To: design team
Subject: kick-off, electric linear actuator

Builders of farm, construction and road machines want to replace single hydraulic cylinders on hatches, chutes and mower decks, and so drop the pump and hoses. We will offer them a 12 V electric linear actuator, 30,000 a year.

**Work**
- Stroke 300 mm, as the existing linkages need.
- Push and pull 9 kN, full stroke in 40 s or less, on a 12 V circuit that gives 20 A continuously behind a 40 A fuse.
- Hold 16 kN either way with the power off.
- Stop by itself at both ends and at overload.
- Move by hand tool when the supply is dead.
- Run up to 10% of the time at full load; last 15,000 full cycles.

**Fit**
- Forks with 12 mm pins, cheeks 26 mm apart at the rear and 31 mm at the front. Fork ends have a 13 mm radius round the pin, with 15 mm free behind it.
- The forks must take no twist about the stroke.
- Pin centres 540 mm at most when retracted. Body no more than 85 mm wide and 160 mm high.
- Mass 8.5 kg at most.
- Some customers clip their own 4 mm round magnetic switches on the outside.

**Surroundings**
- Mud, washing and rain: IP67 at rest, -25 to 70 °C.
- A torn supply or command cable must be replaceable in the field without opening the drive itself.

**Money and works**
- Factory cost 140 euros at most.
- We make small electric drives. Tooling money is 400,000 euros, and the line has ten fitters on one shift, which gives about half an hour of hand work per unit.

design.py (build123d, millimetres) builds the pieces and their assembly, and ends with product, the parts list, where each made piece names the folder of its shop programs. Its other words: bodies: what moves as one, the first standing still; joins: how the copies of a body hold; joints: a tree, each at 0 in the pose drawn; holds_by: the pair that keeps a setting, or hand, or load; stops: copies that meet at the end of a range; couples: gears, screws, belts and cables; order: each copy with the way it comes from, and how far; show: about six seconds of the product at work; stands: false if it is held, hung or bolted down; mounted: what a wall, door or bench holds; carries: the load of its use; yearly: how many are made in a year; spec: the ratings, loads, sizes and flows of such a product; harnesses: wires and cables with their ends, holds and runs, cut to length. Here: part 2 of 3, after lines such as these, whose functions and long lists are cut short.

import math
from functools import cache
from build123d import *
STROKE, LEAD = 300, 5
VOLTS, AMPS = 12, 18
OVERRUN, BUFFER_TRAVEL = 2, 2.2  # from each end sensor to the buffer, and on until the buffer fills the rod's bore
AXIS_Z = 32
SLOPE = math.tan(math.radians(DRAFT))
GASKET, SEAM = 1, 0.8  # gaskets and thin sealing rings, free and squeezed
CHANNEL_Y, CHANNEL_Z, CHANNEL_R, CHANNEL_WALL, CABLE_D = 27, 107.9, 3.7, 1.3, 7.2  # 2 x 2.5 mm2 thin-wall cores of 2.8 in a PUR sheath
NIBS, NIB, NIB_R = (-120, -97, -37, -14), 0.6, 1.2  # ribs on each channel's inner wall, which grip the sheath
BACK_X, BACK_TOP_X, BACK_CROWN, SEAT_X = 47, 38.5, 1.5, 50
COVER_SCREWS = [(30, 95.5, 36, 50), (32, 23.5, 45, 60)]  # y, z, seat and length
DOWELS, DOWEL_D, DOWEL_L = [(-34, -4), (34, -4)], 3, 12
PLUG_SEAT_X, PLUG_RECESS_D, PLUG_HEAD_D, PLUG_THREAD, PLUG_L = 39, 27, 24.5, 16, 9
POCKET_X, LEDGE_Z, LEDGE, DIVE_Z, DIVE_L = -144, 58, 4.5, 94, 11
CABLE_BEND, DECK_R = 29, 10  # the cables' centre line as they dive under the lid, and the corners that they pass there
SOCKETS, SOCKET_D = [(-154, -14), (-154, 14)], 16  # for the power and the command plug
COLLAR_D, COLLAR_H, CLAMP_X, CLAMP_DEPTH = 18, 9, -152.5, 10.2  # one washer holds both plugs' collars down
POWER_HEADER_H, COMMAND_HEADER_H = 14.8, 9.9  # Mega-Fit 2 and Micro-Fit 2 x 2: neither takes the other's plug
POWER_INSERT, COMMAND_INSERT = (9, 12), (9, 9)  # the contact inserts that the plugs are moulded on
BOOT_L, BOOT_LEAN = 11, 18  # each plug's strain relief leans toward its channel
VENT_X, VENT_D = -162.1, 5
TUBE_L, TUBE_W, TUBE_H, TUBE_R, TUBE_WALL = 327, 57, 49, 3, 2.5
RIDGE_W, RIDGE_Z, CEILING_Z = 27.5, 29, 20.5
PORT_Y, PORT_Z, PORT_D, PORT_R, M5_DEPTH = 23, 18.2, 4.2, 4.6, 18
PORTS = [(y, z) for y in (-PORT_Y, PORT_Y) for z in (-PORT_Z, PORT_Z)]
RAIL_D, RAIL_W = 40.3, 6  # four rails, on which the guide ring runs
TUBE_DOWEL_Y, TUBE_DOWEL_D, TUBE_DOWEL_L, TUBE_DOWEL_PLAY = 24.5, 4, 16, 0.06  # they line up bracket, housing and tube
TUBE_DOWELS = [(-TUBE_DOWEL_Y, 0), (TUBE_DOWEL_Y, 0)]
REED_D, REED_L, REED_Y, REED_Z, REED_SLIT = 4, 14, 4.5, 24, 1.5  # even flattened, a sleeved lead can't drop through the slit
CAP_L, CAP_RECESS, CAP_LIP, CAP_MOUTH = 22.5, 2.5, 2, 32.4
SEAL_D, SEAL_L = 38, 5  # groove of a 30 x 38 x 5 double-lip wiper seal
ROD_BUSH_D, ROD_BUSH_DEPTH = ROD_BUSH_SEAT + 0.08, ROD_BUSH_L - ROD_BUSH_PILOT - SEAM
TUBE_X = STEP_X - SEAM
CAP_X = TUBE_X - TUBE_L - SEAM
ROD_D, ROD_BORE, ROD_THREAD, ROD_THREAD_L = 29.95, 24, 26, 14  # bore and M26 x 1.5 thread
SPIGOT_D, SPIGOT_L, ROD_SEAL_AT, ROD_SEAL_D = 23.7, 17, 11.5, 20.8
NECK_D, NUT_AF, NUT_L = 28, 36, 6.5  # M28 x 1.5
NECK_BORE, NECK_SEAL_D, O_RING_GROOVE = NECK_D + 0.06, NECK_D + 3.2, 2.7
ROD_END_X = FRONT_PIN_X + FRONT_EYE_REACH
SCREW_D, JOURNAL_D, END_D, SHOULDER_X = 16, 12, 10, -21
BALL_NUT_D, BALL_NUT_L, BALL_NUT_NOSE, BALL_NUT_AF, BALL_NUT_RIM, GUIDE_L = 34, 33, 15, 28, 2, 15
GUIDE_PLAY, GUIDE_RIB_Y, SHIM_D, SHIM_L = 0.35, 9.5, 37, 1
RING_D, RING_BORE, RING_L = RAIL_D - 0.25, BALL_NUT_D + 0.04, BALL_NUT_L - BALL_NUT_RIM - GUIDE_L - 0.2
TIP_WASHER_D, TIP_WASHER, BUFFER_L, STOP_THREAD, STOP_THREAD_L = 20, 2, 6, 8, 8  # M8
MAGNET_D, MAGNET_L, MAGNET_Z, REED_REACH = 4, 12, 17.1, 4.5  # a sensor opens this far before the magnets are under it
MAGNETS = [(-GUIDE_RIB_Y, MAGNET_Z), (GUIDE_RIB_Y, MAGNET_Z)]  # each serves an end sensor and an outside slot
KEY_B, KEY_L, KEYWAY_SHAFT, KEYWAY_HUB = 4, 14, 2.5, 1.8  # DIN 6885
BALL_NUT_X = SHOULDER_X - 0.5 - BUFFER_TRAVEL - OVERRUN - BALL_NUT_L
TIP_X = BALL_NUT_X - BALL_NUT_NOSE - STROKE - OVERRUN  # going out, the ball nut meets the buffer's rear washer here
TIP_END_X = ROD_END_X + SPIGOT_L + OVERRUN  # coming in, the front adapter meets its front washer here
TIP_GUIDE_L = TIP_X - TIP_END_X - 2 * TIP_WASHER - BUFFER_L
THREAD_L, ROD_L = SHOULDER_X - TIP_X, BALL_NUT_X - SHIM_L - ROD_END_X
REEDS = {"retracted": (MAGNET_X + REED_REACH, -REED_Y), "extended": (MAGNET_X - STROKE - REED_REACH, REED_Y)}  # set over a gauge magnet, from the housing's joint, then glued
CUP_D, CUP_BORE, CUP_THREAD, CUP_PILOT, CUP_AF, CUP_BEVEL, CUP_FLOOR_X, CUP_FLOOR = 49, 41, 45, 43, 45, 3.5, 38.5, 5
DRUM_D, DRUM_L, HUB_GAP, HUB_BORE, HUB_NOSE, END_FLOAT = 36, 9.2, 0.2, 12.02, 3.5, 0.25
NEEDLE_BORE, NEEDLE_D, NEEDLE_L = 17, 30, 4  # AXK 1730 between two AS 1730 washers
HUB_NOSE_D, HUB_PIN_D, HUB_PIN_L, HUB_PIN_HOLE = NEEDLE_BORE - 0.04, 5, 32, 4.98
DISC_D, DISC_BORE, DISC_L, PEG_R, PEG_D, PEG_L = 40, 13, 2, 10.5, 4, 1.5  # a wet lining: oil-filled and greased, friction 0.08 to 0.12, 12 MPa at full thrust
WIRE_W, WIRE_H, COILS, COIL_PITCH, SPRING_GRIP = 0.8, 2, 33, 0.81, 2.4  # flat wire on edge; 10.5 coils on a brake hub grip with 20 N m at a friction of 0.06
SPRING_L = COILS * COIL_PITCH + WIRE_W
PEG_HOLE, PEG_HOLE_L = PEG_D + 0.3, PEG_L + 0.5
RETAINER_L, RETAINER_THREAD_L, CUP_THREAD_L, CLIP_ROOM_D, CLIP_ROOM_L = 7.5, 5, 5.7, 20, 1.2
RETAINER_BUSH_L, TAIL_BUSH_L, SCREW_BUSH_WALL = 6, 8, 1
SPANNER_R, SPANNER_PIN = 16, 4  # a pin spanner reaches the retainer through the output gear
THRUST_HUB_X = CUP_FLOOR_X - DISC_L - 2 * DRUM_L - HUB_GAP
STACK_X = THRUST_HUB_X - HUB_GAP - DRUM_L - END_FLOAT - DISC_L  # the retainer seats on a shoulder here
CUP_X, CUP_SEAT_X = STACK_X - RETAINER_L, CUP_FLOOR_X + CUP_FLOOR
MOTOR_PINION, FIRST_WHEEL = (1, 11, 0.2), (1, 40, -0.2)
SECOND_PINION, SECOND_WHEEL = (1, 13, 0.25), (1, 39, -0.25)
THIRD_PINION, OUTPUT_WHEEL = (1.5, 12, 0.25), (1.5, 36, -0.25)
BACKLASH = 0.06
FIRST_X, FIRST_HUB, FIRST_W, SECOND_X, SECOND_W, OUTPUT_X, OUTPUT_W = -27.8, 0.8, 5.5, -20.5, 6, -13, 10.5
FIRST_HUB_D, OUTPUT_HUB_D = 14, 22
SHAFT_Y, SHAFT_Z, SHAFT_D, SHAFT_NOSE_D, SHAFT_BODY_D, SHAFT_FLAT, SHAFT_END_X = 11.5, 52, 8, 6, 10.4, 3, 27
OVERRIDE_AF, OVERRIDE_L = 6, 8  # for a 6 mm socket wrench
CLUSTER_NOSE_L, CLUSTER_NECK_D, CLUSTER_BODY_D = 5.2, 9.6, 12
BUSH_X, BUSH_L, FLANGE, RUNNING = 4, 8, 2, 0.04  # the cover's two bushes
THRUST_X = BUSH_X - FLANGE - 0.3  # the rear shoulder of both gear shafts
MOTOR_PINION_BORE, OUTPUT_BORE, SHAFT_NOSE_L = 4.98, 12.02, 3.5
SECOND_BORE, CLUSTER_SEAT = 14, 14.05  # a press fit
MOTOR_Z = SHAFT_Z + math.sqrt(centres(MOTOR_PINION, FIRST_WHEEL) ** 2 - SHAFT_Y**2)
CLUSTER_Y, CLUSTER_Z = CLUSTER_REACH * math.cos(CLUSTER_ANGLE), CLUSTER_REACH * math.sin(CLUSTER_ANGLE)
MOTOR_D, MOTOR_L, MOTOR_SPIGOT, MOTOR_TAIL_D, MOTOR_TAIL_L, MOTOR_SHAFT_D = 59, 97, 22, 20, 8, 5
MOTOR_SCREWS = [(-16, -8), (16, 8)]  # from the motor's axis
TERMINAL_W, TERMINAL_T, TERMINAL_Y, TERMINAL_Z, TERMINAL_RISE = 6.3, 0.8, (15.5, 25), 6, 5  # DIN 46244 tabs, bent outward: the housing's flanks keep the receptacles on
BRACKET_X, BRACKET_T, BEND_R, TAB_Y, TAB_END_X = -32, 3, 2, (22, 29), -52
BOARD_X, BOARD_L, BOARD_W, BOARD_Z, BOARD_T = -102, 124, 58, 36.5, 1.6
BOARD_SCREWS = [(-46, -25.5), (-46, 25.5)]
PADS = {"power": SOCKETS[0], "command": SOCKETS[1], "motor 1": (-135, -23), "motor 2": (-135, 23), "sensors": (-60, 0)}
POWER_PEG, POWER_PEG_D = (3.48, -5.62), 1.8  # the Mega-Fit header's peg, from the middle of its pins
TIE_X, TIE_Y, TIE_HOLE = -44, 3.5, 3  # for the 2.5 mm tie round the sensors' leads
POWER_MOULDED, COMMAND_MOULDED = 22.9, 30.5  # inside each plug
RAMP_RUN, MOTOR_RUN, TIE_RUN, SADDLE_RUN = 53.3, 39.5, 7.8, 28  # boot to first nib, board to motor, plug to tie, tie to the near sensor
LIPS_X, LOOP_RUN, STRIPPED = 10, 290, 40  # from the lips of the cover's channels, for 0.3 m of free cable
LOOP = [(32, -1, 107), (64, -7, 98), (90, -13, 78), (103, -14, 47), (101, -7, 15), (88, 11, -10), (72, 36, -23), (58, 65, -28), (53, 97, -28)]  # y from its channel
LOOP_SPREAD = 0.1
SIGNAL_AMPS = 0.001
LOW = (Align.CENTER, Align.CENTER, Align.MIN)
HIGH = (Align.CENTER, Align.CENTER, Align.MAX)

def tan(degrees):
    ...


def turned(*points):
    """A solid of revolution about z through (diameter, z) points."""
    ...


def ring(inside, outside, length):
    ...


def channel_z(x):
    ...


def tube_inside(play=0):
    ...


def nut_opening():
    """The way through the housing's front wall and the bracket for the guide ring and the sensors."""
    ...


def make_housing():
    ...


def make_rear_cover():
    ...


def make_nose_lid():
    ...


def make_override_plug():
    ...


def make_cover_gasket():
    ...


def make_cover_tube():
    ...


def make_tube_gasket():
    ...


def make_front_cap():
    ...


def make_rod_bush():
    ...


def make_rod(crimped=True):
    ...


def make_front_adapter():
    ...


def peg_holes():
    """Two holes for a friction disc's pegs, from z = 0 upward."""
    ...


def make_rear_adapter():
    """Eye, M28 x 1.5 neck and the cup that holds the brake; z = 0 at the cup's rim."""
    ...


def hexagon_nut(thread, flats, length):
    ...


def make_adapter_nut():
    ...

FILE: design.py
# ---------------------------------------------------------------- screw, guides and brake

def ball_nut_flats(play=0):
    with BuildSketch() as section:
        Circle(BALL_NUT_D / 2 + play)
        Rectangle(2 * BALL_NUT_D, BALL_NUT_AF + 2 * play, mode=Mode.INTERSECT)
    return section.sketch


def make_nut_guide():
    with BuildPart() as guide:
        for z, draft in ((0, 0), (GUIDE_L - 0.2, 0.18)):
            with BuildSketch(Plane.XY.offset(z)):
                add(tube_inside(GUIDE_PLAY + draft))
        loft()
        with BuildSketch(Plane.XY.offset(GUIDE_L - 0.2)):
            add(ball_nut_flats(0.05))
        extrude(amount=-GUIDE_L, taper=-0.55, mode=Mode.SUBTRACT)
        with BuildPart(mode=Mode.SUBTRACT):  # cored to even walls
            with BuildSketch():
                with Locations((0, CEILING_Z - 2.2)):
                    Rectangle(TUBE_W - 2 * TUBE_WALL - 5.4, TUBE_H / 2 - TUBE_WALL + CEILING_Z - 4.6, align=(Align.CENTER, Align.MAX))
            extrude(amount=GUIDE_L - 3, taper=0.6)
            with Locations(*PORTS):
                Cone(PORT_R + 2.6, PORT_R + 2.8, GUIDE_L, align=LOW, mode=Mode.SUBTRACT)
            with BuildSketch():
                add(ball_nut_flats(2.1))
                with PolarLocations(RAIL_D / 2 - 2.3, 4):
                    Rectangle(10, RAIL_W + 5, align=(Align.MIN, Align.CENTER))
            extrude(amount=GUIDE_L, taper=-0.6, mode=Mode.SUBTRACT)
            with BuildSketch():  # ribs behind the flats, which take the nut's torque; the upper ones hold the magnets
                with GridLocations(2 * GUIDE_RIB_Y, 1, 2, 1):
                    Rectangle(MAGNET_D + 3.5, TUBE_H, align=(Align.CENTER, Align.MIN))
                    Rectangle(1.6, TUBE_H)
            extrude(amount=GUIDE_L, taper=-0.6, mode=Mode.SUBTRACT)
        with Locations(*MAGNETS):
            Cone(MAGNET_D / 2 + 0.09, MAGNET_D / 2 - 0.04, MAGNET_L, align=LOW, mode=Mode.SUBTRACT)  # the shim shuts the magnets in
            Cone(MAGNET_D / 2 - 0.4, MAGNET_D / 2 - 0.7, GUIDE_L, align=LOW, mode=Mode.SUBTRACT)
    return guide.part


def make_guide_ring():
    """The rod's rear bearing, at the far end of the ball nut; its front edge leads it into the tube's rails."""
    return turned((RING_BORE, 0), (RING_D - 1, 0), (RING_D, 1.5), (RING_D, RING_L), (RING_BORE, RING_L))


def make_tip_guide():
    outside, inside = ROD_BORE - 0.4, END_D + 0.2
    return turned((inside, 0), (outside - 1, 0), (outside, 1), (outside - 0.1, TIP_GUIDE_L), (inside + 0.1, TIP_GUIDE_L))


def make_thrust_hub():
    """It slides on the journal until the cross pin enters; its two noses centre the needle bearings."""
    with BuildPart() as hub:
        with Locations((0, 0, DRUM_L / 2)):
            Cylinder(DRUM_D / 2, DRUM_L)
            Cylinder(HUB_NOSE_D / 2, DRUM_L + 2 * HUB_NOSE)
            Cylinder(HUB_PIN_HOLE / 2, DRUM_D + 2, rotation=(0, 90, 0), mode=Mode.SUBTRACT)
        Hole(HUB_BORE / 2)
    return hub.part


def make_brake_hub():
    """z = 0 is the friction face; the needle bearing lies in the recess."""
    floor = DRUM_L + HUB_GAP - NEEDLE_L
    return turned((JOURNAL_D + 0.3, 0), (DRUM_D - 0.6, 0), (DRUM_D, 0.3), (DRUM_D, DRUM_L), (NEEDLE_D + 0.4, DRUM_L), (NEEDLE_D + 0.4, floor), (JOURNAL_D + 0.3, floor))


def make_wrap_spring():
    return ring(DRUM_D, DRUM_D + 2 * WIRE_H, SPRING_L)


def make_friction_disc():
    """Two pegs on its back keep it still, so that it rubs on the hardened hub only; its rim keeps the spring on the drums."""
    with BuildPart() as disc:
        add(ring(DISC_BORE, DISC_D, DISC_L))
        with PolarLocations(PEG_R, 2, start_angle=90):
            Cylinder(PEG_D / 2, PEG_L, align=HIGH)
    return disc.part


def make_retainer():
    """M45 x 1.5; its pilot centres it in the cup and seats on the shoulder that sets the brake's end float."""
    bush = JOURNAL_D + 2 * SCREW_BUSH_WALL
    with BuildPart() as retainer:
        add(turned((bush, CLIP_ROOM_L), (CLIP_ROOM_D, CLIP_ROOM_L), (CLIP_ROOM_D, 0), (CUP_THREAD, 0), (CUP_THREAD, RETAINER_THREAD_L - 1), (CUP_PILOT, RETAINER_THREAD_L),
                   (CUP_PILOT, RETAINER_L - 0.3), (CUP_PILOT - 0.6, RETAINER_L), (bush, RETAINER_L)))
        add(Pos(0, 0, RETAINER_L - PEG_HOLE_L) * peg_holes(), mode=Mode.SUBTRACT)
        with PolarLocations(SPANNER_R, 2):
            Cylinder(SPANNER_PIN / 2, SPANNER_PIN, align=LOW, mode=Mode.SUBTRACT)
    return retainer.part


# ---------------------------------------------------------------- gears

def tip_d(gear):
    module, teeth, shift = gear
    return module * (teeth + 2 + 2 * shift)


@cache
def toothed(gear):
    """An involute outline of 20 degrees, with a tooth on +x."""
    module, teeth, shift = gear
    pitch, tip = module * teeth / 2, tip_d(gear) / 2
    base, root = pitch * math.cos(math.radians(20)), tip - 2.25 * module
    involute = lambda r: math.tan(math.acos(base / r)) - math.acos(base / r)
    half = (module * (math.pi / 2 + 2 * shift * tan(20)) - BACKLASH) / (2 * pitch) + involute(pitch)
    at = lambda r, angle: (r * math.cos(angle), r * math.sin(angle))
    start = max(root, base)
    radii = [start + (tip - start) * (k / 4) ** 1.5 for k in range(5)]
    with BuildSketch() as outline:
        with BuildLine():
            for k in range(teeth):
                middle, foot = 2 * math.pi * k / teeth, half - involute(start)
                for side in (-1, 1):
                    Spline([at(r, middle + side * (half - involute(r))) for r in radii])
                    if root < base:
                        Line(at(root, middle + side * foot), at(base, middle + side * foot))
                ThreePointArc(*[at(tip, middle + side * (half - involute(tip))) for side in (-1, 0, 1)])
                ThreePointArc(at(root, middle + foot), at(root, middle + math.pi / teeth), at(root, middle + 2 * math.pi / teeth - foot))
        make_face()
    return outline.sketch


def first_wheel_bore():
    with BuildSketch() as section:
        Circle(SHAFT_D / 2 + 0.03)
        with Locations((SHAFT_FLAT + 0.04, 0)):
            Rectangle(SHAFT_D, SHAFT_D, align=(Align.MIN, Align.CENTER), mode=Mode.SUBTRACT)
    return section.sketch


def keyed_bore(d=OUTPUT_BORE):
    with BuildSketch() as section:
        Circle(d / 2)
        RectangleRounded(JOURNAL_D / 2 + KEYWAY_HUB, KEY_B + 0.04, 0.25, align=(Align.MIN, Align.CENTER))
    return section.sketch


def make_motor_pinion():
    with BuildPart() as pinion:
        extrude(toothed(MOTOR_PINION), FIRST_W + 1)
        Hole(MOTOR_PINION_BORE / 2)
    return pinion.part


def make_first_wheel():
    with BuildPart() as wheel:
        Cylinder(FIRST_HUB_D / 2, FIRST_HUB, align=LOW)
        with BuildSketch(Plane.XY.offset(FIRST_HUB)):
            add(toothed(FIRST_WHEEL))
        extrude(amount=FIRST_W)
        extrude(first_wheel_bore(), FIRST_HUB + FIRST_W, mode=Mode.SUBTRACT)
    return wheel.part


SHAFT_TEETH = (FIRST_HUB + FIRST_W + 0.1, SECOND_X + SECOND_W + 0.5 - FIRST_X)
CLUSTER_TEETH = (SECOND_X + SECOND_W - FIRST_X, OUTPUT_X + OUTPUT_W + 0.5 - FIRST_X)


def make_pinion_shaft():
    """z = 0 is the shoulder that runs against the bracket's bush."""
    (teeth, teeth_end), thrust, end = SHAFT_TEETH, THRUST_X - FIRST_X, SHAFT_END_X - FIRST_X
    nose, journal = SHAFT_NOSE_D - RUNNING, SHAFT_D - RUNNING
    with BuildPart() as shaft:
        add(turned((0, -SHAFT_NOSE_L), (nose - 0.6, -SHAFT_NOSE_L), (nose, 0.3 - SHAFT_NOSE_L), (nose, 0), (journal, 0), (journal, teeth), (SHAFT_BODY_D, teeth),
                   (SHAFT_BODY_D, thrust), (journal, thrust), (journal, end - OVERRIDE_L), (0, end - OVERRIDE_L)))
        with Locations((SHAFT_FLAT, 0, 0)):
            Box(SHAFT_D, SHAFT_D, teeth, align=(Align.MIN, Align.CENTER, Align.MIN), mode=Mode.SUBTRACT)
        with BuildSketch(Plane.XY.offset(teeth)):
            add(toothed(SECOND_PINION))
        extrude(amount=teeth_end - teeth)
        with BuildSketch(Plane.XY.offset(end)):
            RegularPolygon(OVERRIDE_AF / 2, 6, major_radius=False)
        extrude(amount=-OVERRIDE_L)
    return shaft.part


def make_third_pinion():
    """A pinion shaft that runs in the bracket and the cover; z = 0 is the shoulder that runs against the bracket's bush."""
    (teeth, teeth_end), seat, thrust, journal = CLUSTER_TEETH, SECOND_X - FIRST_X, THRUST_X - FIRST_X, SHAFT_D - RUNNING
    with BuildPart() as pinion:
        add(turned((0, -CLUSTER_NOSE_L), (journal - 0.6, -CLUSTER_NOSE_L), (journal, 0.3 - CLUSTER_NOSE_L), (journal, 0), (CLUSTER_NECK_D, 0), (CLUSTER_NECK_D, seat),
                   (CLUSTER_SEAT - 0.8, seat), (CLUSTER_SEAT, seat + 0.4), (CLUSTER_SEAT, teeth), (CLUSTER_BODY_D, teeth), (CLUSTER_BODY_D, thrust), (journal, thrust),
                   (journal, thrust + BUSH_L), (journal - 2, thrust + BUSH_L + 1), (0, thrust + BUSH_L + 1)))
        with BuildSketch(Plane.XY.offset(teeth)):
            add(toothed(THIRD_PINION))
        extrude(amount=teeth_end - teeth)
    return pinion.part


def make_second_wheel():
    with BuildPart() as wheel:
        extrude(toothed(SECOND_WHEEL), SECOND_W)
        Hole(SECOND_BORE / 2)
    return wheel.part


def make_output_gear():
    with BuildPart() as gear:
        Cylinder(OUTPUT_HUB_D / 2, OUTPUT_X - SHOULDER_X, align=LOW)
        with BuildSketch(Plane.XY.offset(OUTPUT_X - SHOULDER_X)):
            add(toothed(OUTPUT_WHEEL))
        extrude(amount=OUTPUT_W)
        extrude(keyed_bore(), OUTPUT_X + OUTPUT_W - SHOULDER_X, mode=Mode.SUBTRACT)
        with PolarLocations(SPANNER_R, 2):
            Hole(SPANNER_PIN / 2 + 0.1)
    return gear.part


# ---------------------------------------------------------------- bracket and board

TAB_ROOT_Z = BOARD_Z - BRACKET_T - BEND_R  # where the bend of the board's tabs starts
TAB_FOOT_Z = TAB_ROOT_Z - BRACKET_T - 0.2
TAB_FLAT = math.pi / 2 * (BEND_R + 0.38 * BRACKET_T) + BRACKET_X - BEND_R - TAB_END_X
BRACKET_HOLES = [(0, MOTOR_Z, MOTOR_SPIGOT + 0.05), *[(y, MOTOR_Z + z, 5.5) for y, z in MOTOR_SCREWS], *[(y, z, 5.5) for y, z in PORTS if z < 0]]
BRACKET_SEATS = [(SHAFT_Y, SHAFT_Z, SHAFT_NOSE_D + 2), (CLUSTER_Y, CLUSTER_Z, SHAFT_D + 2), *[(y, z, TUBE_DOWEL_D + TUBE_DOWEL_PLAY) for y, z in TUBE_DOWELS]]  # reamed in one jig


def tab_corners(length):
    """y, z and corner radius round a tab that stands up by length, and round its relief."""
    inner, outer = TAB_Y
    return [(outer, TAB_FOOT_Z, 0), (outer, TAB_ROOT_Z + length, 0), (inner, TAB_ROOT_Z + length, 0), (inner, TAB_FOOT_Z, 1.4), (inner - BRACKET_T, TAB_FOOT_Z, 1.4)]


def bracket_corners(tab):
    """y, z and corner radius round the bracket, with the corners of tab on each side."""
    waist, over_tab = PORT_Y - 2.75, TAB_ROOT_Z + TAB_FLAT + BRACKET_T
    half = [(16, -27, 2), (29, -25, 4), (29, 11, 2), (PORT_Y, PORT_Z - 2.75, 0), (waist, PORT_Z - 2.75, 2.7), (waist, PORT_Z + 2.75, 2.7),
            (25, PORT_Z + 2.75, 1), (25, TAB_FOOT_Z - 3, 1.5), *tab, (TAB_Y[0] - BRACKET_T, over_tab, 3), (26, over_tab + 5, 3), (26, MOTOR_Z + 8, 6), (12, MOTOR_Z + 20, 6)]
    return half + [(-y, z, r) for y, z, r in reversed(half)]


def make_motor_bracket():
    corners = bracket_corners(tab_corners(0))
    with BuildPart() as bracket:
        with BuildSketch(Plane.YZ) as plate:
            Polygon(*[(y, z) for y, z, _ in corners], align=None)
            for y, z, r in corners:
                if r:
                    fillet(plate.vertices().sort_by_distance((y, z, 0))[0], r)
            add(nut_opening(), mode=Mode.SUBTRACT)
            for y, z, d in BRACKET_HOLES + BRACKET_SEATS:
                with Locations((y, z)):
                    Circle(d / 2, mode=Mode.SUBTRACT)
        extrude(amount=BRACKET_T)
        for y in (TAB_Y[1], -TAB_Y[0]):  # tabs, bent forward under the board
            with BuildSketch(Plane.XZ.offset(-y)):
                with Locations((-BEND_R, TAB_ROOT_Z)):
                    Circle(BEND_R + BRACKET_T)
                    Circle(BEND_R, mode=Mode.SUBTRACT)
                    Rectangle(10, 10, align=Align.MIN, mode=Mode.INTERSECT)
                with Locations((-BEND_R, BOARD_Z)):
                    Rectangle(BRACKET_X - BEND_R - TAB_END_X, BRACKET_T, align=Align.MAX)
            extrude(amount=TAB_Y[1] - TAB_Y[0])
        with Locations(*[(x - BRACKET_X, y, BOARD_Z) for x, y in BOARD_SCREWS]):
            Cylinder(1.5, BRACKET_T, align=HIGH, mode=Mode.SUBTRACT)  # M3
    return bracket.part


def make_control_board():
    with BuildPart() as board:
        Box(BOARD_L, BOARD_W, BOARD_T, align=LOW)
        with Locations(*[(x - BOARD_X, y) for x, y in BOARD_SCREWS]):
            Hole(1.6)
        with Locations(*[(PADS[name][0] - BOARD_X, PADS[name][1]) for name in ("motor 1", "motor 2")]):
            Hole(1.35)  # for 2.5 mm2 leads
        with Locations((TIE_X - BOARD_X, -TIE_Y), (TIE_X - BOARD_X, TIE_Y)):
            Hole(TIE_HOLE / 2)
        with Locations(Pos(PADS["power"][0] - BOARD_X, PADS["power"][1]) * Pos(*POWER_PEG)):
            Hole(POWER_PEG_D / 2)
    return board.part

# ---------------------------------------------------------------- bought parts

def make_ball_screw():
    """Rolled 16 x 5, bought with its ends machined to drawing and heat treated; z = 0 at the shoulder."""
    clip, hub, tail, tip = (x - SHOULDER_X for x in (OUTPUT_X + OUTPUT_W, THRUST_HUB_X + DRUM_L / 2, CUP_FLOOR_X - 1.5, TIP_END_X))
    end = tail + TAIL_BUSH_L + 1.5
    with BuildPart() as screw:
        add(turned((0, tip - STOP_THREAD_L), (STOP_THREAD, tip - STOP_THREAD_L), (STOP_THREAD, tip), (END_D, tip), (END_D, -THREAD_L), (SCREW_D, -THREAD_L), (SCREW_D, 0),
                   (JOURNAL_D, 0), (JOURNAL_D, clip), (11.5, clip), (11.5, clip + 1.1), (JOURNAL_D, clip + 1.1), (JOURNAL_D, tail), (END_D, tail), (END_D, end), (0, end)))
        with BuildSketch(Plane((JOURNAL_D / 2 - KEYWAY_SHAFT, 0, clip / 2), x_dir=(0, 0, 1), z_dir=(1, 0, 0))):
            SlotOverall(KEY_L, KEY_B)
        extrude(amount=KEY_B, mode=Mode.SUBTRACT)
        with Locations((0, 0, hub)):
            Cylinder((HUB_PIN_D + RUNNING) / 2, DRUM_D, rotation=(0, 90, 0), mode=Mode.SUBTRACT)
    return screw.part


def make_ball_nut():
    with BuildPart() as nut:
        Cylinder(ROD_THREAD / 2, BALL_NUT_NOSE, align=HIGH)
        extrude(ball_nut_flats(), GUIDE_L)
        with Locations((0, 0, GUIDE_L)):
            Cylinder(BALL_NUT_D / 2, BALL_NUT_L - GUIDE_L, align=LOW)
        with Locations((0, 0, BALL_NUT_L)):
            Cylinder(SHIM_D / 2, BALL_NUT_RIM, align=HIGH)
        Hole(SCREW_D / 2 + 0.05)
    return nut.part


def make_motor():
    tail = -MOTOR_L - MOTOR_TAIL_L
    with BuildPart() as motor:
        add(turned((0, tail), (MOTOR_TAIL_D + 2.4, tail), (MOTOR_TAIL_D + 2.4, tail + 2), (MOTOR_TAIL_D, tail + 2), (MOTOR_TAIL_D, tail + 4.7), (MOTOR_TAIL_D + 2.4, tail + 4.7),
                   (MOTOR_TAIL_D + 2.4, -MOTOR_L), (MOTOR_D - 4, -MOTOR_L), (MOTOR_D, 2 - MOTOR_L), (MOTOR_D, -1), (MOTOR_D - 2, 0), (MOTOR_SPIGOT, 0), (MOTOR_SPIGOT, 2.5),
                   (MOTOR_SHAFT_D + 0.04, 2.5), (MOTOR_SHAFT_D + 0.04, -20), (0, -20)))
        with Locations(*MOTOR_SCREWS):
            Cylinder(2.5, 9, align=HIGH, mode=Mode.SUBTRACT)
        root, tip = TERMINAL_Y
        with Locations((0, TERMINAL_Z, -MOTOR_L - TERMINAL_RISE)):
            with PolarLocations(root, 2):
                Box(TERMINAL_T, TERMINAL_W, TERMINAL_RISE, align=(Align.MIN, Align.CENTER, Align.MIN))
                Box(tip - root, TERMINAL_W, TERMINAL_T, align=(Align.MIN, Align.CENTER, Align.CENTER))
    return motor.part


def pin(d, length):
    return turned((0, 0), (0.8 * d, 0), (d, 0.1 * d), (d, length - 0.1 * d), (0.8 * d, length), (0, length))


def button_screw(d, length, head, height):
    with BuildPart() as screw:
        with BuildSketch(Plane.XZ):
            with BuildLine():
                Polyline((0.35 * d, height), (0, height), (0, -length), (d / 2 - 0.6, -length), (d / 2, 0.6 - length), (d / 2, 0), (head / 2, 0), (head / 2, 0.4 * height))
                RadiusArc((head / 2, 0.4 * height), (0.35 * d, height), -0.55 * head)
            make_face()
        revolve(axis=Axis.Z)
        with BuildSketch(Plane.XY.offset(height)):  # star drive
            Circle(0.44 * d)
            with PolarLocations(0.5 * d, 6):
                Circle(0.18 * d, mode=Mode.SUBTRACT)
        extrude(amount=-0.7 * height, mode=Mode.SUBTRACT)
    return screw.part


def cap_screw(d, length, head, key):
    with BuildPart() as screw:
        Cylinder(d / 2, length, align=HIGH)
        Cylinder(head / 2, d, align=LOW)
        with BuildSketch(Plane.XY.offset(d)):
            RegularPolygon(key / 2, 6, major_radius=False)
        extrude(amount=-d / 2, mode=Mode.SUBTRACT)
    return screw.part


def flanged_bush(d, wall, length, flange):
    return turned((d, wall), (flange, wall), (flange, 0), (d + 2 * wall, 0), (d + 2 * wall, wall - length), (d, wall - length))


def o_ring(d, cord=2):
    return Torus((d + cord) / 2, cord / 2)


def make_gear_circlip():
    with BuildPart() as clip:
        add(ring(11.5, 16, 1))
        Box(16, 1.5, 3, align=(Align.MAX, Align.CENTER, Align.CENTER), mode=Mode.SUBTRACT)
    return clip.part


def make_key():
    with BuildPart() as key:
        with BuildSketch(Plane.ZY):
            SlotOverall(KEY_L, KEY_B)
        extrude(amount=-KEY_B)
    return key.part


def make_rod_seal():
    """The sealing lip faces the inside at z = 0; the wiping lip stands in the cap's mouth."""
    inside, outside, tip = ROD_D - 0.9, SEAL_D + 0.9, SEAL_L + CAP_LIP  # over the free lips
    return turned((inside, 0.6), (30.8, 0), (32.4, 0), (33.8, 2), (35.4, 0), (SEAL_D - 0.4, 0), (outside, 0.7), (SEAL_D - 0.1, 3), (SEAL_D - 0.1, SEAL_L),
                  (CAP_MOUTH, SEAL_L), (31.4, tip), (inside, tip), (30.6, 4.5), (30.6, 2.6))


def over_header(height):
    """From the ledge down to just over a header's mouth."""
    return BOARD_Z + BOARD_T + height + 0.1 - LEDGE_Z


def plug_insert(size, header):
    with BuildPart() as insert:
        with BuildSketch():
            RectangleRounded(*size, 3)
            Circle(CABLE_D / 2, mode=Mode.SUBTRACT)
        extrude(amount=over_header(header))
    return insert.part


def boot(side):
    return Location((0, 0, COLLAR_H), (-side * BOOT_LEAN, 0, 0))


def cable_plug(side, insert):
    """Moulded on its cable and insert; z = 0 seats on the ledge. The collar's square back lies at the pocket's wall and lines the plug up with its header."""
    body, groove, end = SOCKET_D - 0.2, SOCKET_D - 2.4, over_header(POWER_HEADER_H)
    with BuildPart() as plug:
        add(turned((0, end), (body - 1.4, end), (body, end + 0.7), (body, -3.8), (groove, -3.8), (groove, -1.8), (body, -1.8), (body, 0), (0, 0)))
        with BuildSketch():
            Circle(COLLAR_D / 2)
            RectangleRounded(COLLAR_D / 2 + 0.2, COLLAR_D - 4, 1, align=(Align.MIN, Align.CENTER))
        extrude(amount=COLLAR_H)
        add(boot(side) * turned((0, -2), (11, -2), (CABLE_D + 1.6, BOOT_L), (0, BOOT_L)))
        with BuildSketch():
            Circle(CABLE_D / 2)
        with BuildLine():
            FilletPolyline((0, 0, 0), boot(side).position, (boot(side) * Pos(0, 0, BOOT_L + 1)).position, radius=CABLE_BEND)
        sweep(mode=Mode.SUBTRACT)
        add(insert, mode=Mode.SUBTRACT)
    return plug.part


def fit(x, y=0, z=0, turn=0, flip=False):
    """The place of a round piece at station x, its z to the rear, or to the front if flipped."""
    return Location(Plane((x, y, z + AXIS_Z), x_dir=(0, 1, 0), z_dir=(-1 if flip else 1, 0, 0))) * Rot(0, 0, turn)


def mesh(turn, gear, mate, dy, dz):
    """The turn at which mate, at dy and dz from gear, meshes with it."""
    line = math.degrees(math.atan2(dz, dy))
    return line + 180 + 180 / mate[1] - (turn - line) * gear[1] / mate[1]


if __name__ == "__main__":
    level = Pos(0, 0, AXIS_Z)
    cluster_turn = mesh(0, OUTPUT_WHEEL, THIRD_PINION, CLUSTER_Y, CLUSTER_Z)
    shaft_turn = mesh(cluster_turn, SECOND_WHEEL, SECOND_PINION, SHAFT_Y - CLUSTER_Y, SHAFT_Z - CLUSTER_Z)
    motor_turn = mesh(shaft_turn, FIRST_WHEEL, MOTOR_PINION, -SHAFT_Y, MOTOR_Z - SHAFT_Z)
    squeeze = (GASKET - SEAM) / 2  # rubber parts are drawn free, reaching into what squeezes them
    tube_gasket, brake_hub, disc = make_tube_gasket(), make_brake_hub(), make_friction_disc()
    power_insert, command_insert = plug_insert(POWER_INSERT, POWER_HEADER_H), plug_insert(COMMAND_INSERT, COMMAND_HEADER_H)
    needles, reed, dowel = ring(NEEDLE_BORE + 0.05, NEEDLE_D, NEEDLE_L), Cylinder(REED_D / 2, REED_L), pin(DOWEL_D, DOWEL_L)
    upper_screw, lower_screw = (button_screw(6, length, 10.5, 3.3) for *_, length in COVER_SCREWS)
    front_screw, tube_screw, motor_screw, board_screw = button_screw(5, 35, 9.5, 2.75), cap_screw(5, 25, 8.5, 4), cap_screw(5, 10, 8.5, 4), cap_screw(3, 6, 5.5, 2.5)
    assembly = Compound(children=[
        level * make_housing(),  # Housing-1
        level * make_rear_cover(),  # Rear cover-1
        level * make_nose_lid(),  # Nose lid-1
        fit(-squeeze) * make_cover_gasket(),  # Cover gasket-1
        *[fit(COVER_SCREWS[0][2], side * COVER_SCREWS[0][0], COVER_SCREWS[0][1]) * upper_screw for side in (-1, 1)],  # Upper cover screw
        *[fit(COVER_SCREWS[1][2], side * COVER_SCREWS[1][0], COVER_SCREWS[1][1]) * lower_screw for side in (-1, 1)],  # Lower cover screw
        *[fit(COVER_SCREWS[0][2] - SEAM / 2, side * COVER_SCREWS[0][0], COVER_SCREWS[0][1]) * o_ring(6, GASKET) for side in (-1, 1)],  # Cover screw O-ring
        *[fit(-DOWEL_L / 2, y, z) * dowel for y, z in DOWELS],  # Dowel
        fit(PLUG_SEAT_X, SHAFT_Y, SHAFT_Z) * make_override_plug(),  # Override plug-1
        fit(PLUG_SEAT_X - 0.8, SHAFT_Y, SHAFT_Z) * o_ring(PLUG_THREAD),  # Plug O-ring-1
        Pos(*SOCKETS[0], AXIS_Z + LEDGE_Z) * cable_plug(-1, power_insert),  # Power plug-1
        Pos(*SOCKETS[0], AXIS_Z + LEDGE_Z) * power_insert,  # Power insert-1
        Pos(*SOCKETS[1], AXIS_Z + LEDGE_Z) * cable_plug(1, command_insert),  # Command plug-1
        Pos(*SOCKETS[1], AXIS_Z + LEDGE_Z) * command_insert,  # Command insert-1
        *[Pos(x, y, AXIS_Z + LEDGE_Z - 2.8) * o_ring(13, 1.5) for x, y in SOCKETS],  # Socket O-ring
        Pos(CLAMP_X, 0, AXIS_Z + LEDGE_Z + COLLAR_H) * ring(5.3, 15, 1.2),  # Clamp washer-1
        Pos(CLAMP_X, 0, AXIS_Z + LEDGE_Z + COLLAR_H + 1.2) * motor_screw,  # Clamp screw-1
        Pos(VENT_X, 0, AXIS_Z + LEDGE_Z) * Cylinder(5, 0.4, align=LOW),  # Vent membrane-1
        *[fit(BRACKET_X + BRACKET_T, y, z, flip=True) * pin(TUBE_DOWEL_D, TUBE_DOWEL_L) for y, z in TUBE_DOWELS],  # Tube dowel
        Pos(TUBE_X, 0, AXIS_Z) * make_cover_tube(),  # Cover tube-1
        *[fit(x - squeeze) * tube_gasket for x in (TUBE_X, CAP_X)],  # Tube gasket
        *[fit(BRACKET_X + BRACKET_T, y, z) * tube_screw for y, z in PORTS],  # Tube screw
        *[fit(x, y, REED_Z) * reed for x, y in REEDS.values()],  # End sensor
        Pos(CAP_X, 0, AXIS_Z) * make_front_cap(),  # Front cap-1
        *[fit(CAP_X - CAP_L + CAP_RECESS, y, z, flip=True) * front_screw for y, z in PORTS],  # Cap screw
        *[fit(CAP_X - CAP_L + CAP_RECESS + SEAM / 2, y, z) * o_ring(5, GASKET) for y, z in PORTS],  # Cap screw O-ring
        fit(CAP_X - CAP_L + CAP_LIP + SEAL_L, flip=True) * make_rod_seal(),  # Rod seal-1
        fit(CAP_X - ROD_BUSH_DEPTH) * make_rod_bush(),  # Rod bush-1
        fit(ROD_END_X) * make_rod(),  # Rod-1
        fit(ROD_END_X) * make_front_adapter(),  # Front adapter-1
        fit(ROD_END_X + ROD_SEAL_AT + O_RING_GROOVE / 2) * o_ring(20),  # Rod O-ring-1
        fit(BALL_NUT_X) * make_ball_nut(),  # Ball nut-1
        fit(BALL_NUT_X - SHIM_L) * ring(ROD_THREAD + 0.1, SHIM_D, SHIM_L),  # Guide shim-1
        fit(BALL_NUT_X + 0.1) * make_nut_guide(),  # Nut guide-1
        *[fit(BALL_NUT_X + 0.1, y, z) * Cylinder(MAGNET_D / 2, MAGNET_L, align=LOW) for y, z in MAGNETS],  # Magnet
        fit(BALL_NUT_X + GUIDE_L + 0.1) * make_guide_ring(),  # Guide ring-1
        fit(SHOULDER_X) * make_ball_screw(),  # Ball screw-1
        *[fit(x) * ring(END_D + 0.5, TIP_WASHER_D, TIP_WASHER) for x in (TIP_X - TIP_WASHER, TIP_END_X)],  # Stop washer
        fit(TIP_X - TIP_WASHER - BUFFER_L) * ring(END_D + 0.2, TIP_WASHER_D, BUFFER_L),  # Buffer-1
        fit(TIP_END_X + TIP_WASHER) * make_tip_guide(),  # Tip guide-1
        fit(TIP_END_X, flip=True) * hexagon_nut(STOP_THREAD, 13, 6.8),  # Stop nut-1
        fit(SHOULDER_X) * make_output_gear(),  # Output gear-1
        fit((SHOULDER_X + OUTPUT_X + OUTPUT_W) / 2, JOURNAL_D / 2 - KEYWAY_SHAFT) * make_key(),  # Key-1
        fit(OUTPUT_X + OUTPUT_W + 0.05) * make_gear_circlip(),  # Gear circlip-1
        fit(CUP_X) * make_retainer(),  # Retainer-1
        fit(CUP_X + CLIP_ROOM_L) * ring(JOURNAL_D + RUNNING, JOURNAL_D + 2 * SCREW_BUSH_WALL, RETAINER_BUSH_L),  # Retainer bush-1
        *[place * disc for place in (fit(STACK_X), fit(CUP_FLOOR_X, flip=True))],  # Friction disc
        *[place * brake_hub for place in (fit(STACK_X + DISC_L + END_FLOAT), fit(CUP_FLOOR_X - DISC_L, flip=True))],  # Brake hub
        *[fit(x) * needles for x in (THRUST_HUB_X - NEEDLE_L, THRUST_HUB_X + DRUM_L)],  # Thrust bearing
        fit(THRUST_HUB_X) * make_thrust_hub(),  # Thrust hub-1
        fit(THRUST_HUB_X + DRUM_L / 2, -HUB_PIN_L / 2) * Rot(0, 90, 0) * pin(HUB_PIN_D, HUB_PIN_L),  # Hub pin-1
        fit(THRUST_HUB_X + (DRUM_L - SPRING_L) / 2) * make_wrap_spring(),  # Wrap spring-1
        fit(CUP_X) * make_rear_adapter(),  # Rear adapter-1
        fit(CUP_FLOOR_X) * ring(END_D + RUNNING, END_D + 2 * SCREW_BUSH_WALL, TAIL_BUSH_L),  # Tail bush-1
        fit(CUP_SEAT_X + 1.3) * o_ring(NECK_D),  # Adapter O-ring-1
        fit(SEAT_X) * make_adapter_nut(),  # Adapter nut-1
        fit(FIRST_X, CLUSTER_Y, CLUSTER_Z, cluster_turn) * make_third_pinion(),  # Third pinion-1
        fit(SECOND_X, CLUSTER_Y, CLUSTER_Z, cluster_turn) * make_second_wheel(),  # Second wheel-1
        fit(BRACKET_X + BRACKET_T, CLUSTER_Y, CLUSTER_Z) * flanged_bush(SHAFT_D, 1, 5.5, 15),  # Cluster bush-1
        fit(FIRST_X, SHAFT_Y, SHAFT_Z, shaft_turn) * make_pinion_shaft(),  # Pinion shaft-1
        fit(FIRST_X, SHAFT_Y, SHAFT_Z, shaft_turn) * make_first_wheel(),  # First wheel-1
        fit(BRACKET_X + BRACKET_T, SHAFT_Y, SHAFT_Z) * flanged_bush(SHAFT_NOSE_D, 1, 4, 12),  # Bracket bush-1
        *[fit(BUSH_X, y, z, flip=True) * flanged_bush(SHAFT_D, FLANGE, BUSH_L, 16) for y, z in ((SHAFT_Y, SHAFT_Z), (CLUSTER_Y, CLUSTER_Z))],  # Cover bush
        Pos(BRACKET_X, 0, AXIS_Z) * make_motor_bracket(),  # Motor bracket-1
        fit(BRACKET_X, 0, MOTOR_Z) * make_motor(),  # Motor-1
        fit(BRACKET_X - 19.5, 0, MOTOR_Z) * pin(MOTOR_SHAFT_D, 33),  # Motor shaft-1
        fit(FIRST_X + FIRST_HUB - 0.5, 0, MOTOR_Z, motor_turn) * make_motor_pinion(),  # Motor pinion-1
        *[fit(BRACKET_X + BRACKET_T, y, MOTOR_Z + z) * motor_screw for y, z in MOTOR_SCREWS],  # Motor screw
        fit(BRACKET_X - MOTOR_L - MOTOR_TAIL_L + 3.35, 0, MOTOR_Z) * o_ring(MOTOR_TAIL_D),  # Motor O-ring-1
        Pos(BOARD_X, 0, AXIS_Z + BOARD_Z) * make_control_board(),  # Control board-1
        *[Pos(x, y, AXIS_Z + BOARD_Z + BOARD_T) * board_screw for x, y in BOARD_SCREWS],  # Board screw
    ])


def made(folder, material, finish, **more):
    return {"folder": folder, "material": material, "finish": finish, **more}


def bought(name, material, finish, **more):
    return {"bought": name, "material": material, "finish": finish, **more}


def thread(male, d, pitch, start, end):
    point = lambda p: list(p) if isinstance(p, tuple) else [0, 0, p]
    return {"male": male, "d": d, "pitch": pitch, "from": point(start), "to": point(end)}


def copies(name, count):
    return [f"{name}-{k + 1}" for k in range(count)]


def put(names, way, travel, **more):
    return {"put": [names] if isinstance(names, str) else names, "from": way, "travel": travel, **more}


def spot(x, y, z):
    return [x, y, z + AXIS_Z]


def outside_cable(name, ref, side, moulded_in, kind, size, cores):
    """From its header through the moulded plug, over the ramp, along its channel and round behind the cover to the flying leads."""
    grip = Pos(*SOCKETS[side > 0], LEDGE_Z) * boot(side) * Pos(0, 0, BOOT_L - 1)
    holds = {"boot": {"by": f"{name} plug-1", "at": spot(*grip.position), "along": list(grip.z_axis.direction)}}
    run = ["plug", moulded_in, "boot", RAMP_RUN, spot(POCKET_X - 1.5, side * (CHANNEL_Y - 2.7), DIVE_Z + 3.2)]
    stations = (*NIBS, LIPS_X)
    for k, x in enumerate(stations, 1):
        hold, by, length = (f"nib {k}", "Housing-1", stations[k] - x) if x in NIBS else ("lips", "Rear cover-1", LOOP_RUN)
        holds[hold] = {"by": by, "at": spot(x, side * CHANNEL_Y, channel_z(x)), "along": [1, 0, -math.copysign(SLOPE, x)]}
        run += [hold, length]
    *points, (x, y, z) = [spot(x + side * LOOP_SPREAD * y, y + side * CHANNEL_Y, z) for x, y, z in LOOP]
    cores = [(net, str(k), colour, amps) for k, (net, colour, amps) in enumerate(cores, 1)]
    return {"name": name, "after": f"@{name}",
            "ends": {"plug": {"board": BOARD, "ref": ref, "drawn": f"{name} insert-1", "out": UP}, "sheath": {"by": "strip", "at": [x, y, z], "along": SIDE},
                     "free": {"by": "open", "at": [x, y + STRIPPED, z], "out": [0, -1, 0], "row": REAR, "pitch": 4}},
            "holds": holds,
            "runs": [[*run, *points, "sheath"], ["sheath", STRIPPED + 0.5, "free"]],
            "cables": [{"kind": kind, "d": CABLE_D, "from": "plug", "to": "sheath", "cores": [[net, k, k, colour, amps] for net, k, colour, amps in cores]}],
            "wires": [[net, f"sheath.{k}", f"free.{k}", f"{size} {colour}", amps] for net, k, colour, amps in cores]}


def motor_lead(net, ref, side, colour):
    """Soldered through the board; its bow lets the insulated flag receptacle go on the motor's tab from the side."""
    tab = spot(BRACKET_X - MOTOR_L - TERMINAL_RISE, side * TERMINAL_Y[1], MOTOR_Z + TERMINAL_Z)
    return {"name": f"Motor {colour}", "after": "Motor screw-1",
            "ends": {"board": {"board": BOARD, "ref": ref, "out": UP}, "motor": {"on": "Motor-1", "by": f"flag {TERMINAL_W}", "at": tab, "out": DOWN, "row": SIDE}},
            "runs": [["board", MOTOR_RUN, "motor"]],
            "wires": [[net, "board.1", "motor.1", f"2.5 mm2 XLPE {colour}", AMPS]]}


def sensor_harness():
    """Both sensors share one plug, so that they can't change places. Their leads are tied to the board, and sleeved from there round the saddle into the tube."""
    ends, runs, wires = {"plug": {"board": BOARD, "ref": "J5"}}, [["plug", TIE_RUN, "tie"]], []
    tie_z, near_x = BOARD_Z + BOARD_T + 1.6, REEDS["retracted"][0]
    bend = CenterArc((near_x + REED_L / 2, (tie_z + REED_Z) / 2), (tie_z - REED_Z) / 2, 90, -180)
    for k, (name, (x, y)) in enumerate(REEDS.items(), 1):
        points = [spot((bend @ (step / 10)).X, y * step / 10, (bend @ (step / 10)).Y) for step in range(1, 11)]
        ends[name] = {"on": f"End sensor-{k}", "by": "lead", "at": spot(x + REED_L / 2, y, REED_Z), "out": REAR, "row": SIDE, "pitch": 1}
        if x == near_x:
            runs.append({"via": ["tie", SADDLE_RUN, *points[:-1], name], "cover": "sleeve"})
        else:
            runs.append({"via": ["tie", SADDLE_RUN + near_x - x, *points, name], "cover": "sleeve", "in": "Cover tube-1"})
        wires += [[f"END{k}", f"plug.{2 * k - 1}", f"{name}.1", "AWG26 white", SIGNAL_AMPS], ["GND", f"plug.{2 * k}", f"{name}.2", "AWG26 blue", SIGNAL_AMPS]]
    return {"name": "End sensors", "after": "End sensor-1", "ends": ends, "holds": {"tie": {"tie": BOARD, "at": spot(TIE_X, 0, tie_z), "along": REAR}}, "runs": runs, "wires": wires}


def spin(name, moves, y, z, turns):
    ends = [turns * 360 / LEAD * travel for travel in (-OVERRUN, STROKE + OVERRUN)]
    return {"name": name, "type": "hinge", "on": "frame", "moves": moves, "at": [0, y, z + AXIS_Z], "axis": REAR, "range": sorted(ends)}


REAR, FRONT, UP, DOWN, SIDE = [1, 0, 0], [-1, 0, 0], [0, 0, 1], [0, 0, -1], [0, 1, 0]
FIRST, SECOND, THIRD = (-a[1] / b[1] for a, b in ((MOTOR_PINION, FIRST_WHEEL), (SECOND_PINION, SECOND_WHEEL), (THIRD_PINION, OUTPUT_WHEEL)))
RATIO = 1 / (FIRST * SECOND * THIRD)
BALL_SCREW = f"ball screw and nut 16 x 5, thread {THREAD_L:.0f} long, nut with M26 x 1.5 nose, 13.5 kN dynamic, 30 kN static"
MOTOR = "permanent-magnet brushed DC motor 59 x 97, 12 V, 216 W, 4000 rpm, stall 1.6 N m, rated 0.38 N m at 15% duty, with two 6.3 mm tabs"
POWER_PLUG, COMMAND_PLUG = "moulded plug on a 2 x 2.5 mm2 cable, two Mega-Fit contacts of 23 A", "moulded plug on a 4 x 0.5 mm2 cable, four Micro-Fit contacts"
BOARD = "Control board-1"
BLACK, STEEL, BRONZE, RUBBER = "#232425 paint", "bright steel", "bronze", "black rubber"

product = {
    "name": "Electric linear actuator, 12 V, 10 kN, 300 mm",
    "yearly": 30000,
    "pieces": {
        "Housing": made("housing", "zinc", BLACK),
        "Rear cover": made("rear_cover", "zinc", BLACK, threads=[thread(False, PLUG_THREAD, 1.5, (PLUG_SEAT_X - 1.6, SHAFT_Y, SHAFT_Z), (PLUG_SEAT_X - PLUG_L - 3, SHAFT_Y, SHAFT_Z))]),
        "Nose lid": made("nose_lid", "ASA", "#2b2c2d plastic"),
        "Override plug": made("override_plug", "PA6-GF30", "black plastic", threads=[thread(True, PLUG_THREAD, 1.5, 0, -PLUG_L)]),
        "Cover gasket": made("cover_gasket", "rubber NBR", RUBBER),
        "Cover tube": made("cover_tube", "aluminium 6063-T6", "black anodised"),
        "Tube gasket": made("tube_gasket", "rubber NBR", RUBBER),
        "Front cap": made("front_cap", "zinc", BLACK),
        "Rod": made("rod", "stainless steel 304", "polished stainless steel", set=True, threads=[thread(False, ROD_THREAD, 1.5, ROD_L, ROD_L - ROD_THREAD_L)]),
        "Rod bush": made("rod_bush", "sintered bronze", BRONZE),
        "Front adapter": made("front_adapter", "steel C45", "nickel"),
        "Rear adapter": made("rear_adapter", "alloy steel 42CrMo4", "nickel", threads=[thread(False, CUP_THREAD, 1.5, 0, CUP_THREAD_L), thread(True, NECK_D, 1.5, SEAT_X - CUP_X, SEAT_X + NUT_L - CUP_X)]),
        "Adapter nut": made("adapter_nut", "free-cutting steel 11SMnPb30", "nickel", threads=[thread(False, NECK_D, 1.5, 0, NUT_L)]),
        "Nut guide": made("nut_guide", "acetal (POM)", "white plastic"),
        "Guide ring": made("guide_ring", "acetal (POM)", "white plastic"),
        "Tip guide": made("tip_guide", "acetal (POM)", "white plastic"),
        "Thrust hub": made("thrust_hub", "case-hardening steel 16MnCr5", STEEL),
        "Brake hub": made("brake_hub", "case-hardening steel 16MnCr5", STEEL),
        "Wrap spring": made("wrap_spring", "spring steel", STEEL),
        "Friction disc": made("friction_disc", "sintered bronze", BRONZE),
        "Retainer": made("retainer", "alloy steel 42CrMo4", STEEL, threads=[thread(True, CUP_THREAD, 1.5, 0, RETAINER_THREAD_L)]),
        "Motor pinion": made("motor_pinion", "case-hardening steel 16MnCr5", STEEL),
        "First wheel": made("first_wheel", "sintered steel", "grey steel"),
        "Pinion shaft": made("pinion_shaft", "case-hardening steel 16MnCr5", STEEL),
        "Second wheel": made("second_wheel", "case-hardening steel 16MnCr5", STEEL),
        "Third pinion": made("third_pinion", "case-hardening steel 16MnCr5", STEEL),
        "Output gear": made("output_gear", "sintered steel", "grey steel"),
        "Motor bracket": made("motor_bracket", "steel DC01", "zinc steel"),
        "Control board": made("control_board", "FR4", "green plastic"),
        "Ball screw": bought(BALL_SCREW, "bearing steel", STEEL, grams=560,
                             threads=[thread(True, SCREW_D, LEAD, -THREAD_L, 0), thread(True, STOP_THREAD, 1.25, TIP_END_X - SHOULDER_X - STOP_THREAD_L, TIP_END_X - SHOULDER_X)]),
        "Ball nut": bought(BALL_SCREW, "bearing steel", "grey steel", grams=210,
                           threads=[thread(False, SCREW_D, LEAD, -BALL_NUT_NOSE, BALL_NUT_L), thread(True, ROD_THREAD, 1.5, -BALL_NUT_NOSE, 0)]),
        "Motor": bought(MOTOR, "steel", "blackened steel", grams=1250, threads=[thread(False, 5, 0.8, (y, z, 0), (y, z, -9)) for y, z in MOTOR_SCREWS]),
        "Motor shaft": bought(MOTOR, "steel", STEEL),
        "Thrust bearing": bought("needle thrust bearing AXK 1730 with two AS 1730 washers, 17 x 30 x 4, 11.9 kN dynamic, 39 kN static", "bearing steel", STEEL),
        "Bracket bush": bought("flanged composite bush 6 x 8 x 4, flange 12", "steel with bronze and PTFE lining", STEEL),
        "Cluster bush": bought("flanged composite bush 8 x 10 x 5.5, flange 15", "steel with bronze and PTFE lining", STEEL),
        "Cover bush": bought("flanged sintered bush 8 x 12 x 8, flange 16 x 2", "sintered bronze", BRONZE),
        "Retainer bush": bought("wrapped composite bush 12 x 14 x 6", "steel with bronze and PTFE lining", STEEL),
        "Tail bush": bought("wrapped composite bush 10 x 12 x 8", "steel with bronze and PTFE lining", STEEL),
        "Rod seal": bought("double-lip wiper and rod seal 30 x 38 x 5, polyurethane", "rubber PU", RUBBER),
        "Buffer": bought("polyurethane spring bush 10 x 20 x 6, 95 Shore A", "rubber PU", "#c0281e plastic"),
        "Hub pin": bought("hardened dowel pin ISO 8734 5 x 32", "bearing steel", STEEL),
        "Key": bought("parallel key DIN6885 A 4 x 4 x 14", "steel C45", STEEL),
        "Gear circlip": bought("shaft circlip DIN 471 12 x 1", "spring steel", "blackened steel", flexible=True),
        "Guide shim": bought("shim ring DIN 988 26 x 37 x 1", "stainless steel 304", STEEL),
        "End sensor": bought("reed switch sensor 4 x 14 with two AWG26 leads, normally closed, 0.25 A, opens at 6 mT", "PA6", "black plastic"),
        **{name: bought(POWER_PLUG, "PA6", "black plastic") for name in ("Power plug", "Power insert")},
        **{name: bought(COMMAND_PLUG, "PA6", "black plastic") for name in ("Command plug", "Command insert")},
        "Clamp washer": bought("large washer ISO 7093 M5, 5.3 x 15 x 1.2", "stainless steel 304", STEEL),
        "Vent membrane": bought("self-adhesive vent membrane 10 mm on a polyester carrier, IP67", "PET", "white plastic"),

        # All screws have a locking patch. With 3 N m over its drag they seat cover, tube and cap on their lands, which set the gaskets' squeeze.
        **{name: {"bought": size, "finish": "zinc steel"} for name, size in {"Upper cover screw": "ISO7380 M6x50", "Lower cover screw": "ISO7380 M6x60", "Cap screw": "ISO7380 M5x35"}.items()},
        **{name: {"bought": size} for name, size in {
            "Tube screw": "ISO4762 M5x25", "Clamp screw": "ISO4762 M5x10", "Stop nut": "ISO4032 M8", "Tube dowel": "ISO2338 4x16",
            "Motor screw": "ISO4762 M5x10", "Board screw": "ISO4762 M3x6", "Dowel": "ISO2338 3x12", "Stop washer": "ISO7089 M10",
            "Magnet": "MAGNET 4x12", "Plug O-ring": "ORING 16x2", "Rod O-ring": "ORING 20x2", "Adapter O-ring": "ORING 28x2", "Motor O-ring": "ORING 20x2",
            "Cover screw O-ring": "ORING 6x1", "Cap screw O-ring": "ORING 5x1", "Socket O-ring": "ORING 13x1.5"}.items()},
    },
    "bodies": {
        "frame": ["Housing-1"],
        "rod": ["Rod-1", "Front adapter-1", "Rod O-ring-1", "Ball nut-1", "Guide shim-1", "Nut guide-1", "Guide ring-1", *copies("Magnet", 2)],
        # Driving against a load, the loaded brake hub stands and the spring slips on it; both are listed with the screw
        "screw": ["Ball screw-1", *copies("Stop washer", 2), "Buffer-1", "Stop nut-1", "Tip guide-1", "Output gear-1", "Key-1", "Gear circlip-1", "Thrust hub-1", "Hub pin-1",
                  "Wrap spring-1", *copies("Brake hub", 2), *copies("Thrust bearing", 2)],
        "cluster": ["Third pinion-1", "Second wheel-1"],
        "shaft": ["Pinion shaft-1", "First wheel-1"],
        "rotor": ["Motor shaft-1", "Motor pinion-1"],
    },
    "joins": [  # bought pins and bushes are drawn without the oversize that they are pressed in with
        ["Nose lid-1", "Housing-1", "snap"], ["Rod-1", "Front adapter-1", "crimp"], ["Vent membrane-1", "Housing-1", "glue"],
        *[[name, "Cover tube-1", "glue"] for name in copies("End sensor", 2)], *[[name, "Housing-1", "press"] for name in copies("Dowel", 2) + copies("Tube dowel", 2)],
        ["Rod bush-1", "Front cap-1", "press"], ["Hub pin-1", "Thrust hub-1", "press"],
        ["Retainer bush-1", "Retainer-1", "press"], ["Tail bush-1", "Rear adapter-1", "press"], ["Cluster bush-1", "Motor bracket-1", "press"],
        *[[name, "Rear cover-1", "press"] for name in copies("Cover bush", 2)], ["Bracket bush-1", "Motor bracket-1", "press"], ["Motor pinion-1", "Motor shaft-1", "press"],
        ["Second wheel-1", "Third pinion-1", "press"], ["Gear circlip-1", "Ball screw-1", "snap"],
        ["Retainer-1", "Rear adapter-1", "glue"], ["Adapter nut-1", "Rear adapter-1", "glue"], ["Rod-1", "Ball nut-1", "glue"], ["Stop nut-1", "Ball screw-1", "glue"],  # threads carry these, and the glue is only their locker
    ],
    "joints": [
        spin("motor", "rotor", 0, MOTOR_Z, RATIO), spin("override", "shaft", SHAFT_Y, SHAFT_Z, RATIO * FIRST), spin("cluster", "cluster", CLUSTER_Y, CLUSTER_Z, 1 / THIRD),
        # This pair holds a push, and the other disc and hub hold a pull, both through the wrap spring
        {**spin("screw", "screw", 0, 0, 1), "holds_by": ["Friction disc-2", "Brake hub-2"]},
        {"name": "stroke", "type": "slide", "on": "frame", "moves": "rod", "at": [CAP_X, 0, AXIS_Z], "axis": FRONT, "range": [-OVERRUN, STROKE + OVERRUN]},
    ],
    "couples": [
        {"follows": "override", "drive": "motor", "ratio": FIRST, "between": ["First wheel-1", "Motor pinion-1"]},
        {"follows": "cluster", "drive": "override", "ratio": SECOND, "between": ["Second wheel-1", "Pinion shaft-1"]},
        {"follows": "screw", "drive": "cluster", "ratio": THIRD, "between": ["Output gear-1", "Third pinion-1"]},
        {"follows": "stroke", "drive": "screw", "ratio": LEAD / 360, "between": ["Ball nut-1", "Ball screw-1"]},
    ],
    # The end sensors open at 0 and at the full stroke, or if a lead breaks. Beyond them the rod meets the buffer from either side; its give is left out
    "stops": [{"joint": "stroke", "at": -OVERRUN, "between": ["Front adapter-1", "Stop washer-2"]}, {"joint": "stroke", "at": STROKE + OVERRUN, "between": ["Ball nut-1", "Stop washer-1"]}],
    "harnesses": [
        outside_cable("Power", "J1", -1, POWER_MOULDED, "2x2.5 thin-wall XLPE cable, black PUR sheath", "2.5 mm2 thin-wall XLPE", [("RETURN", "black", AMPS), ("+12V", "red", AMPS)]),
        outside_cable("Command", "J2", 1, COMMAND_MOULDED, "4x0.5 cable, black PUR sheath", "0.5 mm2",
                      [(net, colour, SIGNAL_AMPS) for net, colour in (("EXTEND", "brown"), ("RETRACT", "white"), ("COMMON", "blue"), ("COMMON", "grey"))]),
        motor_lead("M1", "J3", -1, "red"), motor_lead("M2", "J4", 1, "black"), sensor_harness(),
    ],
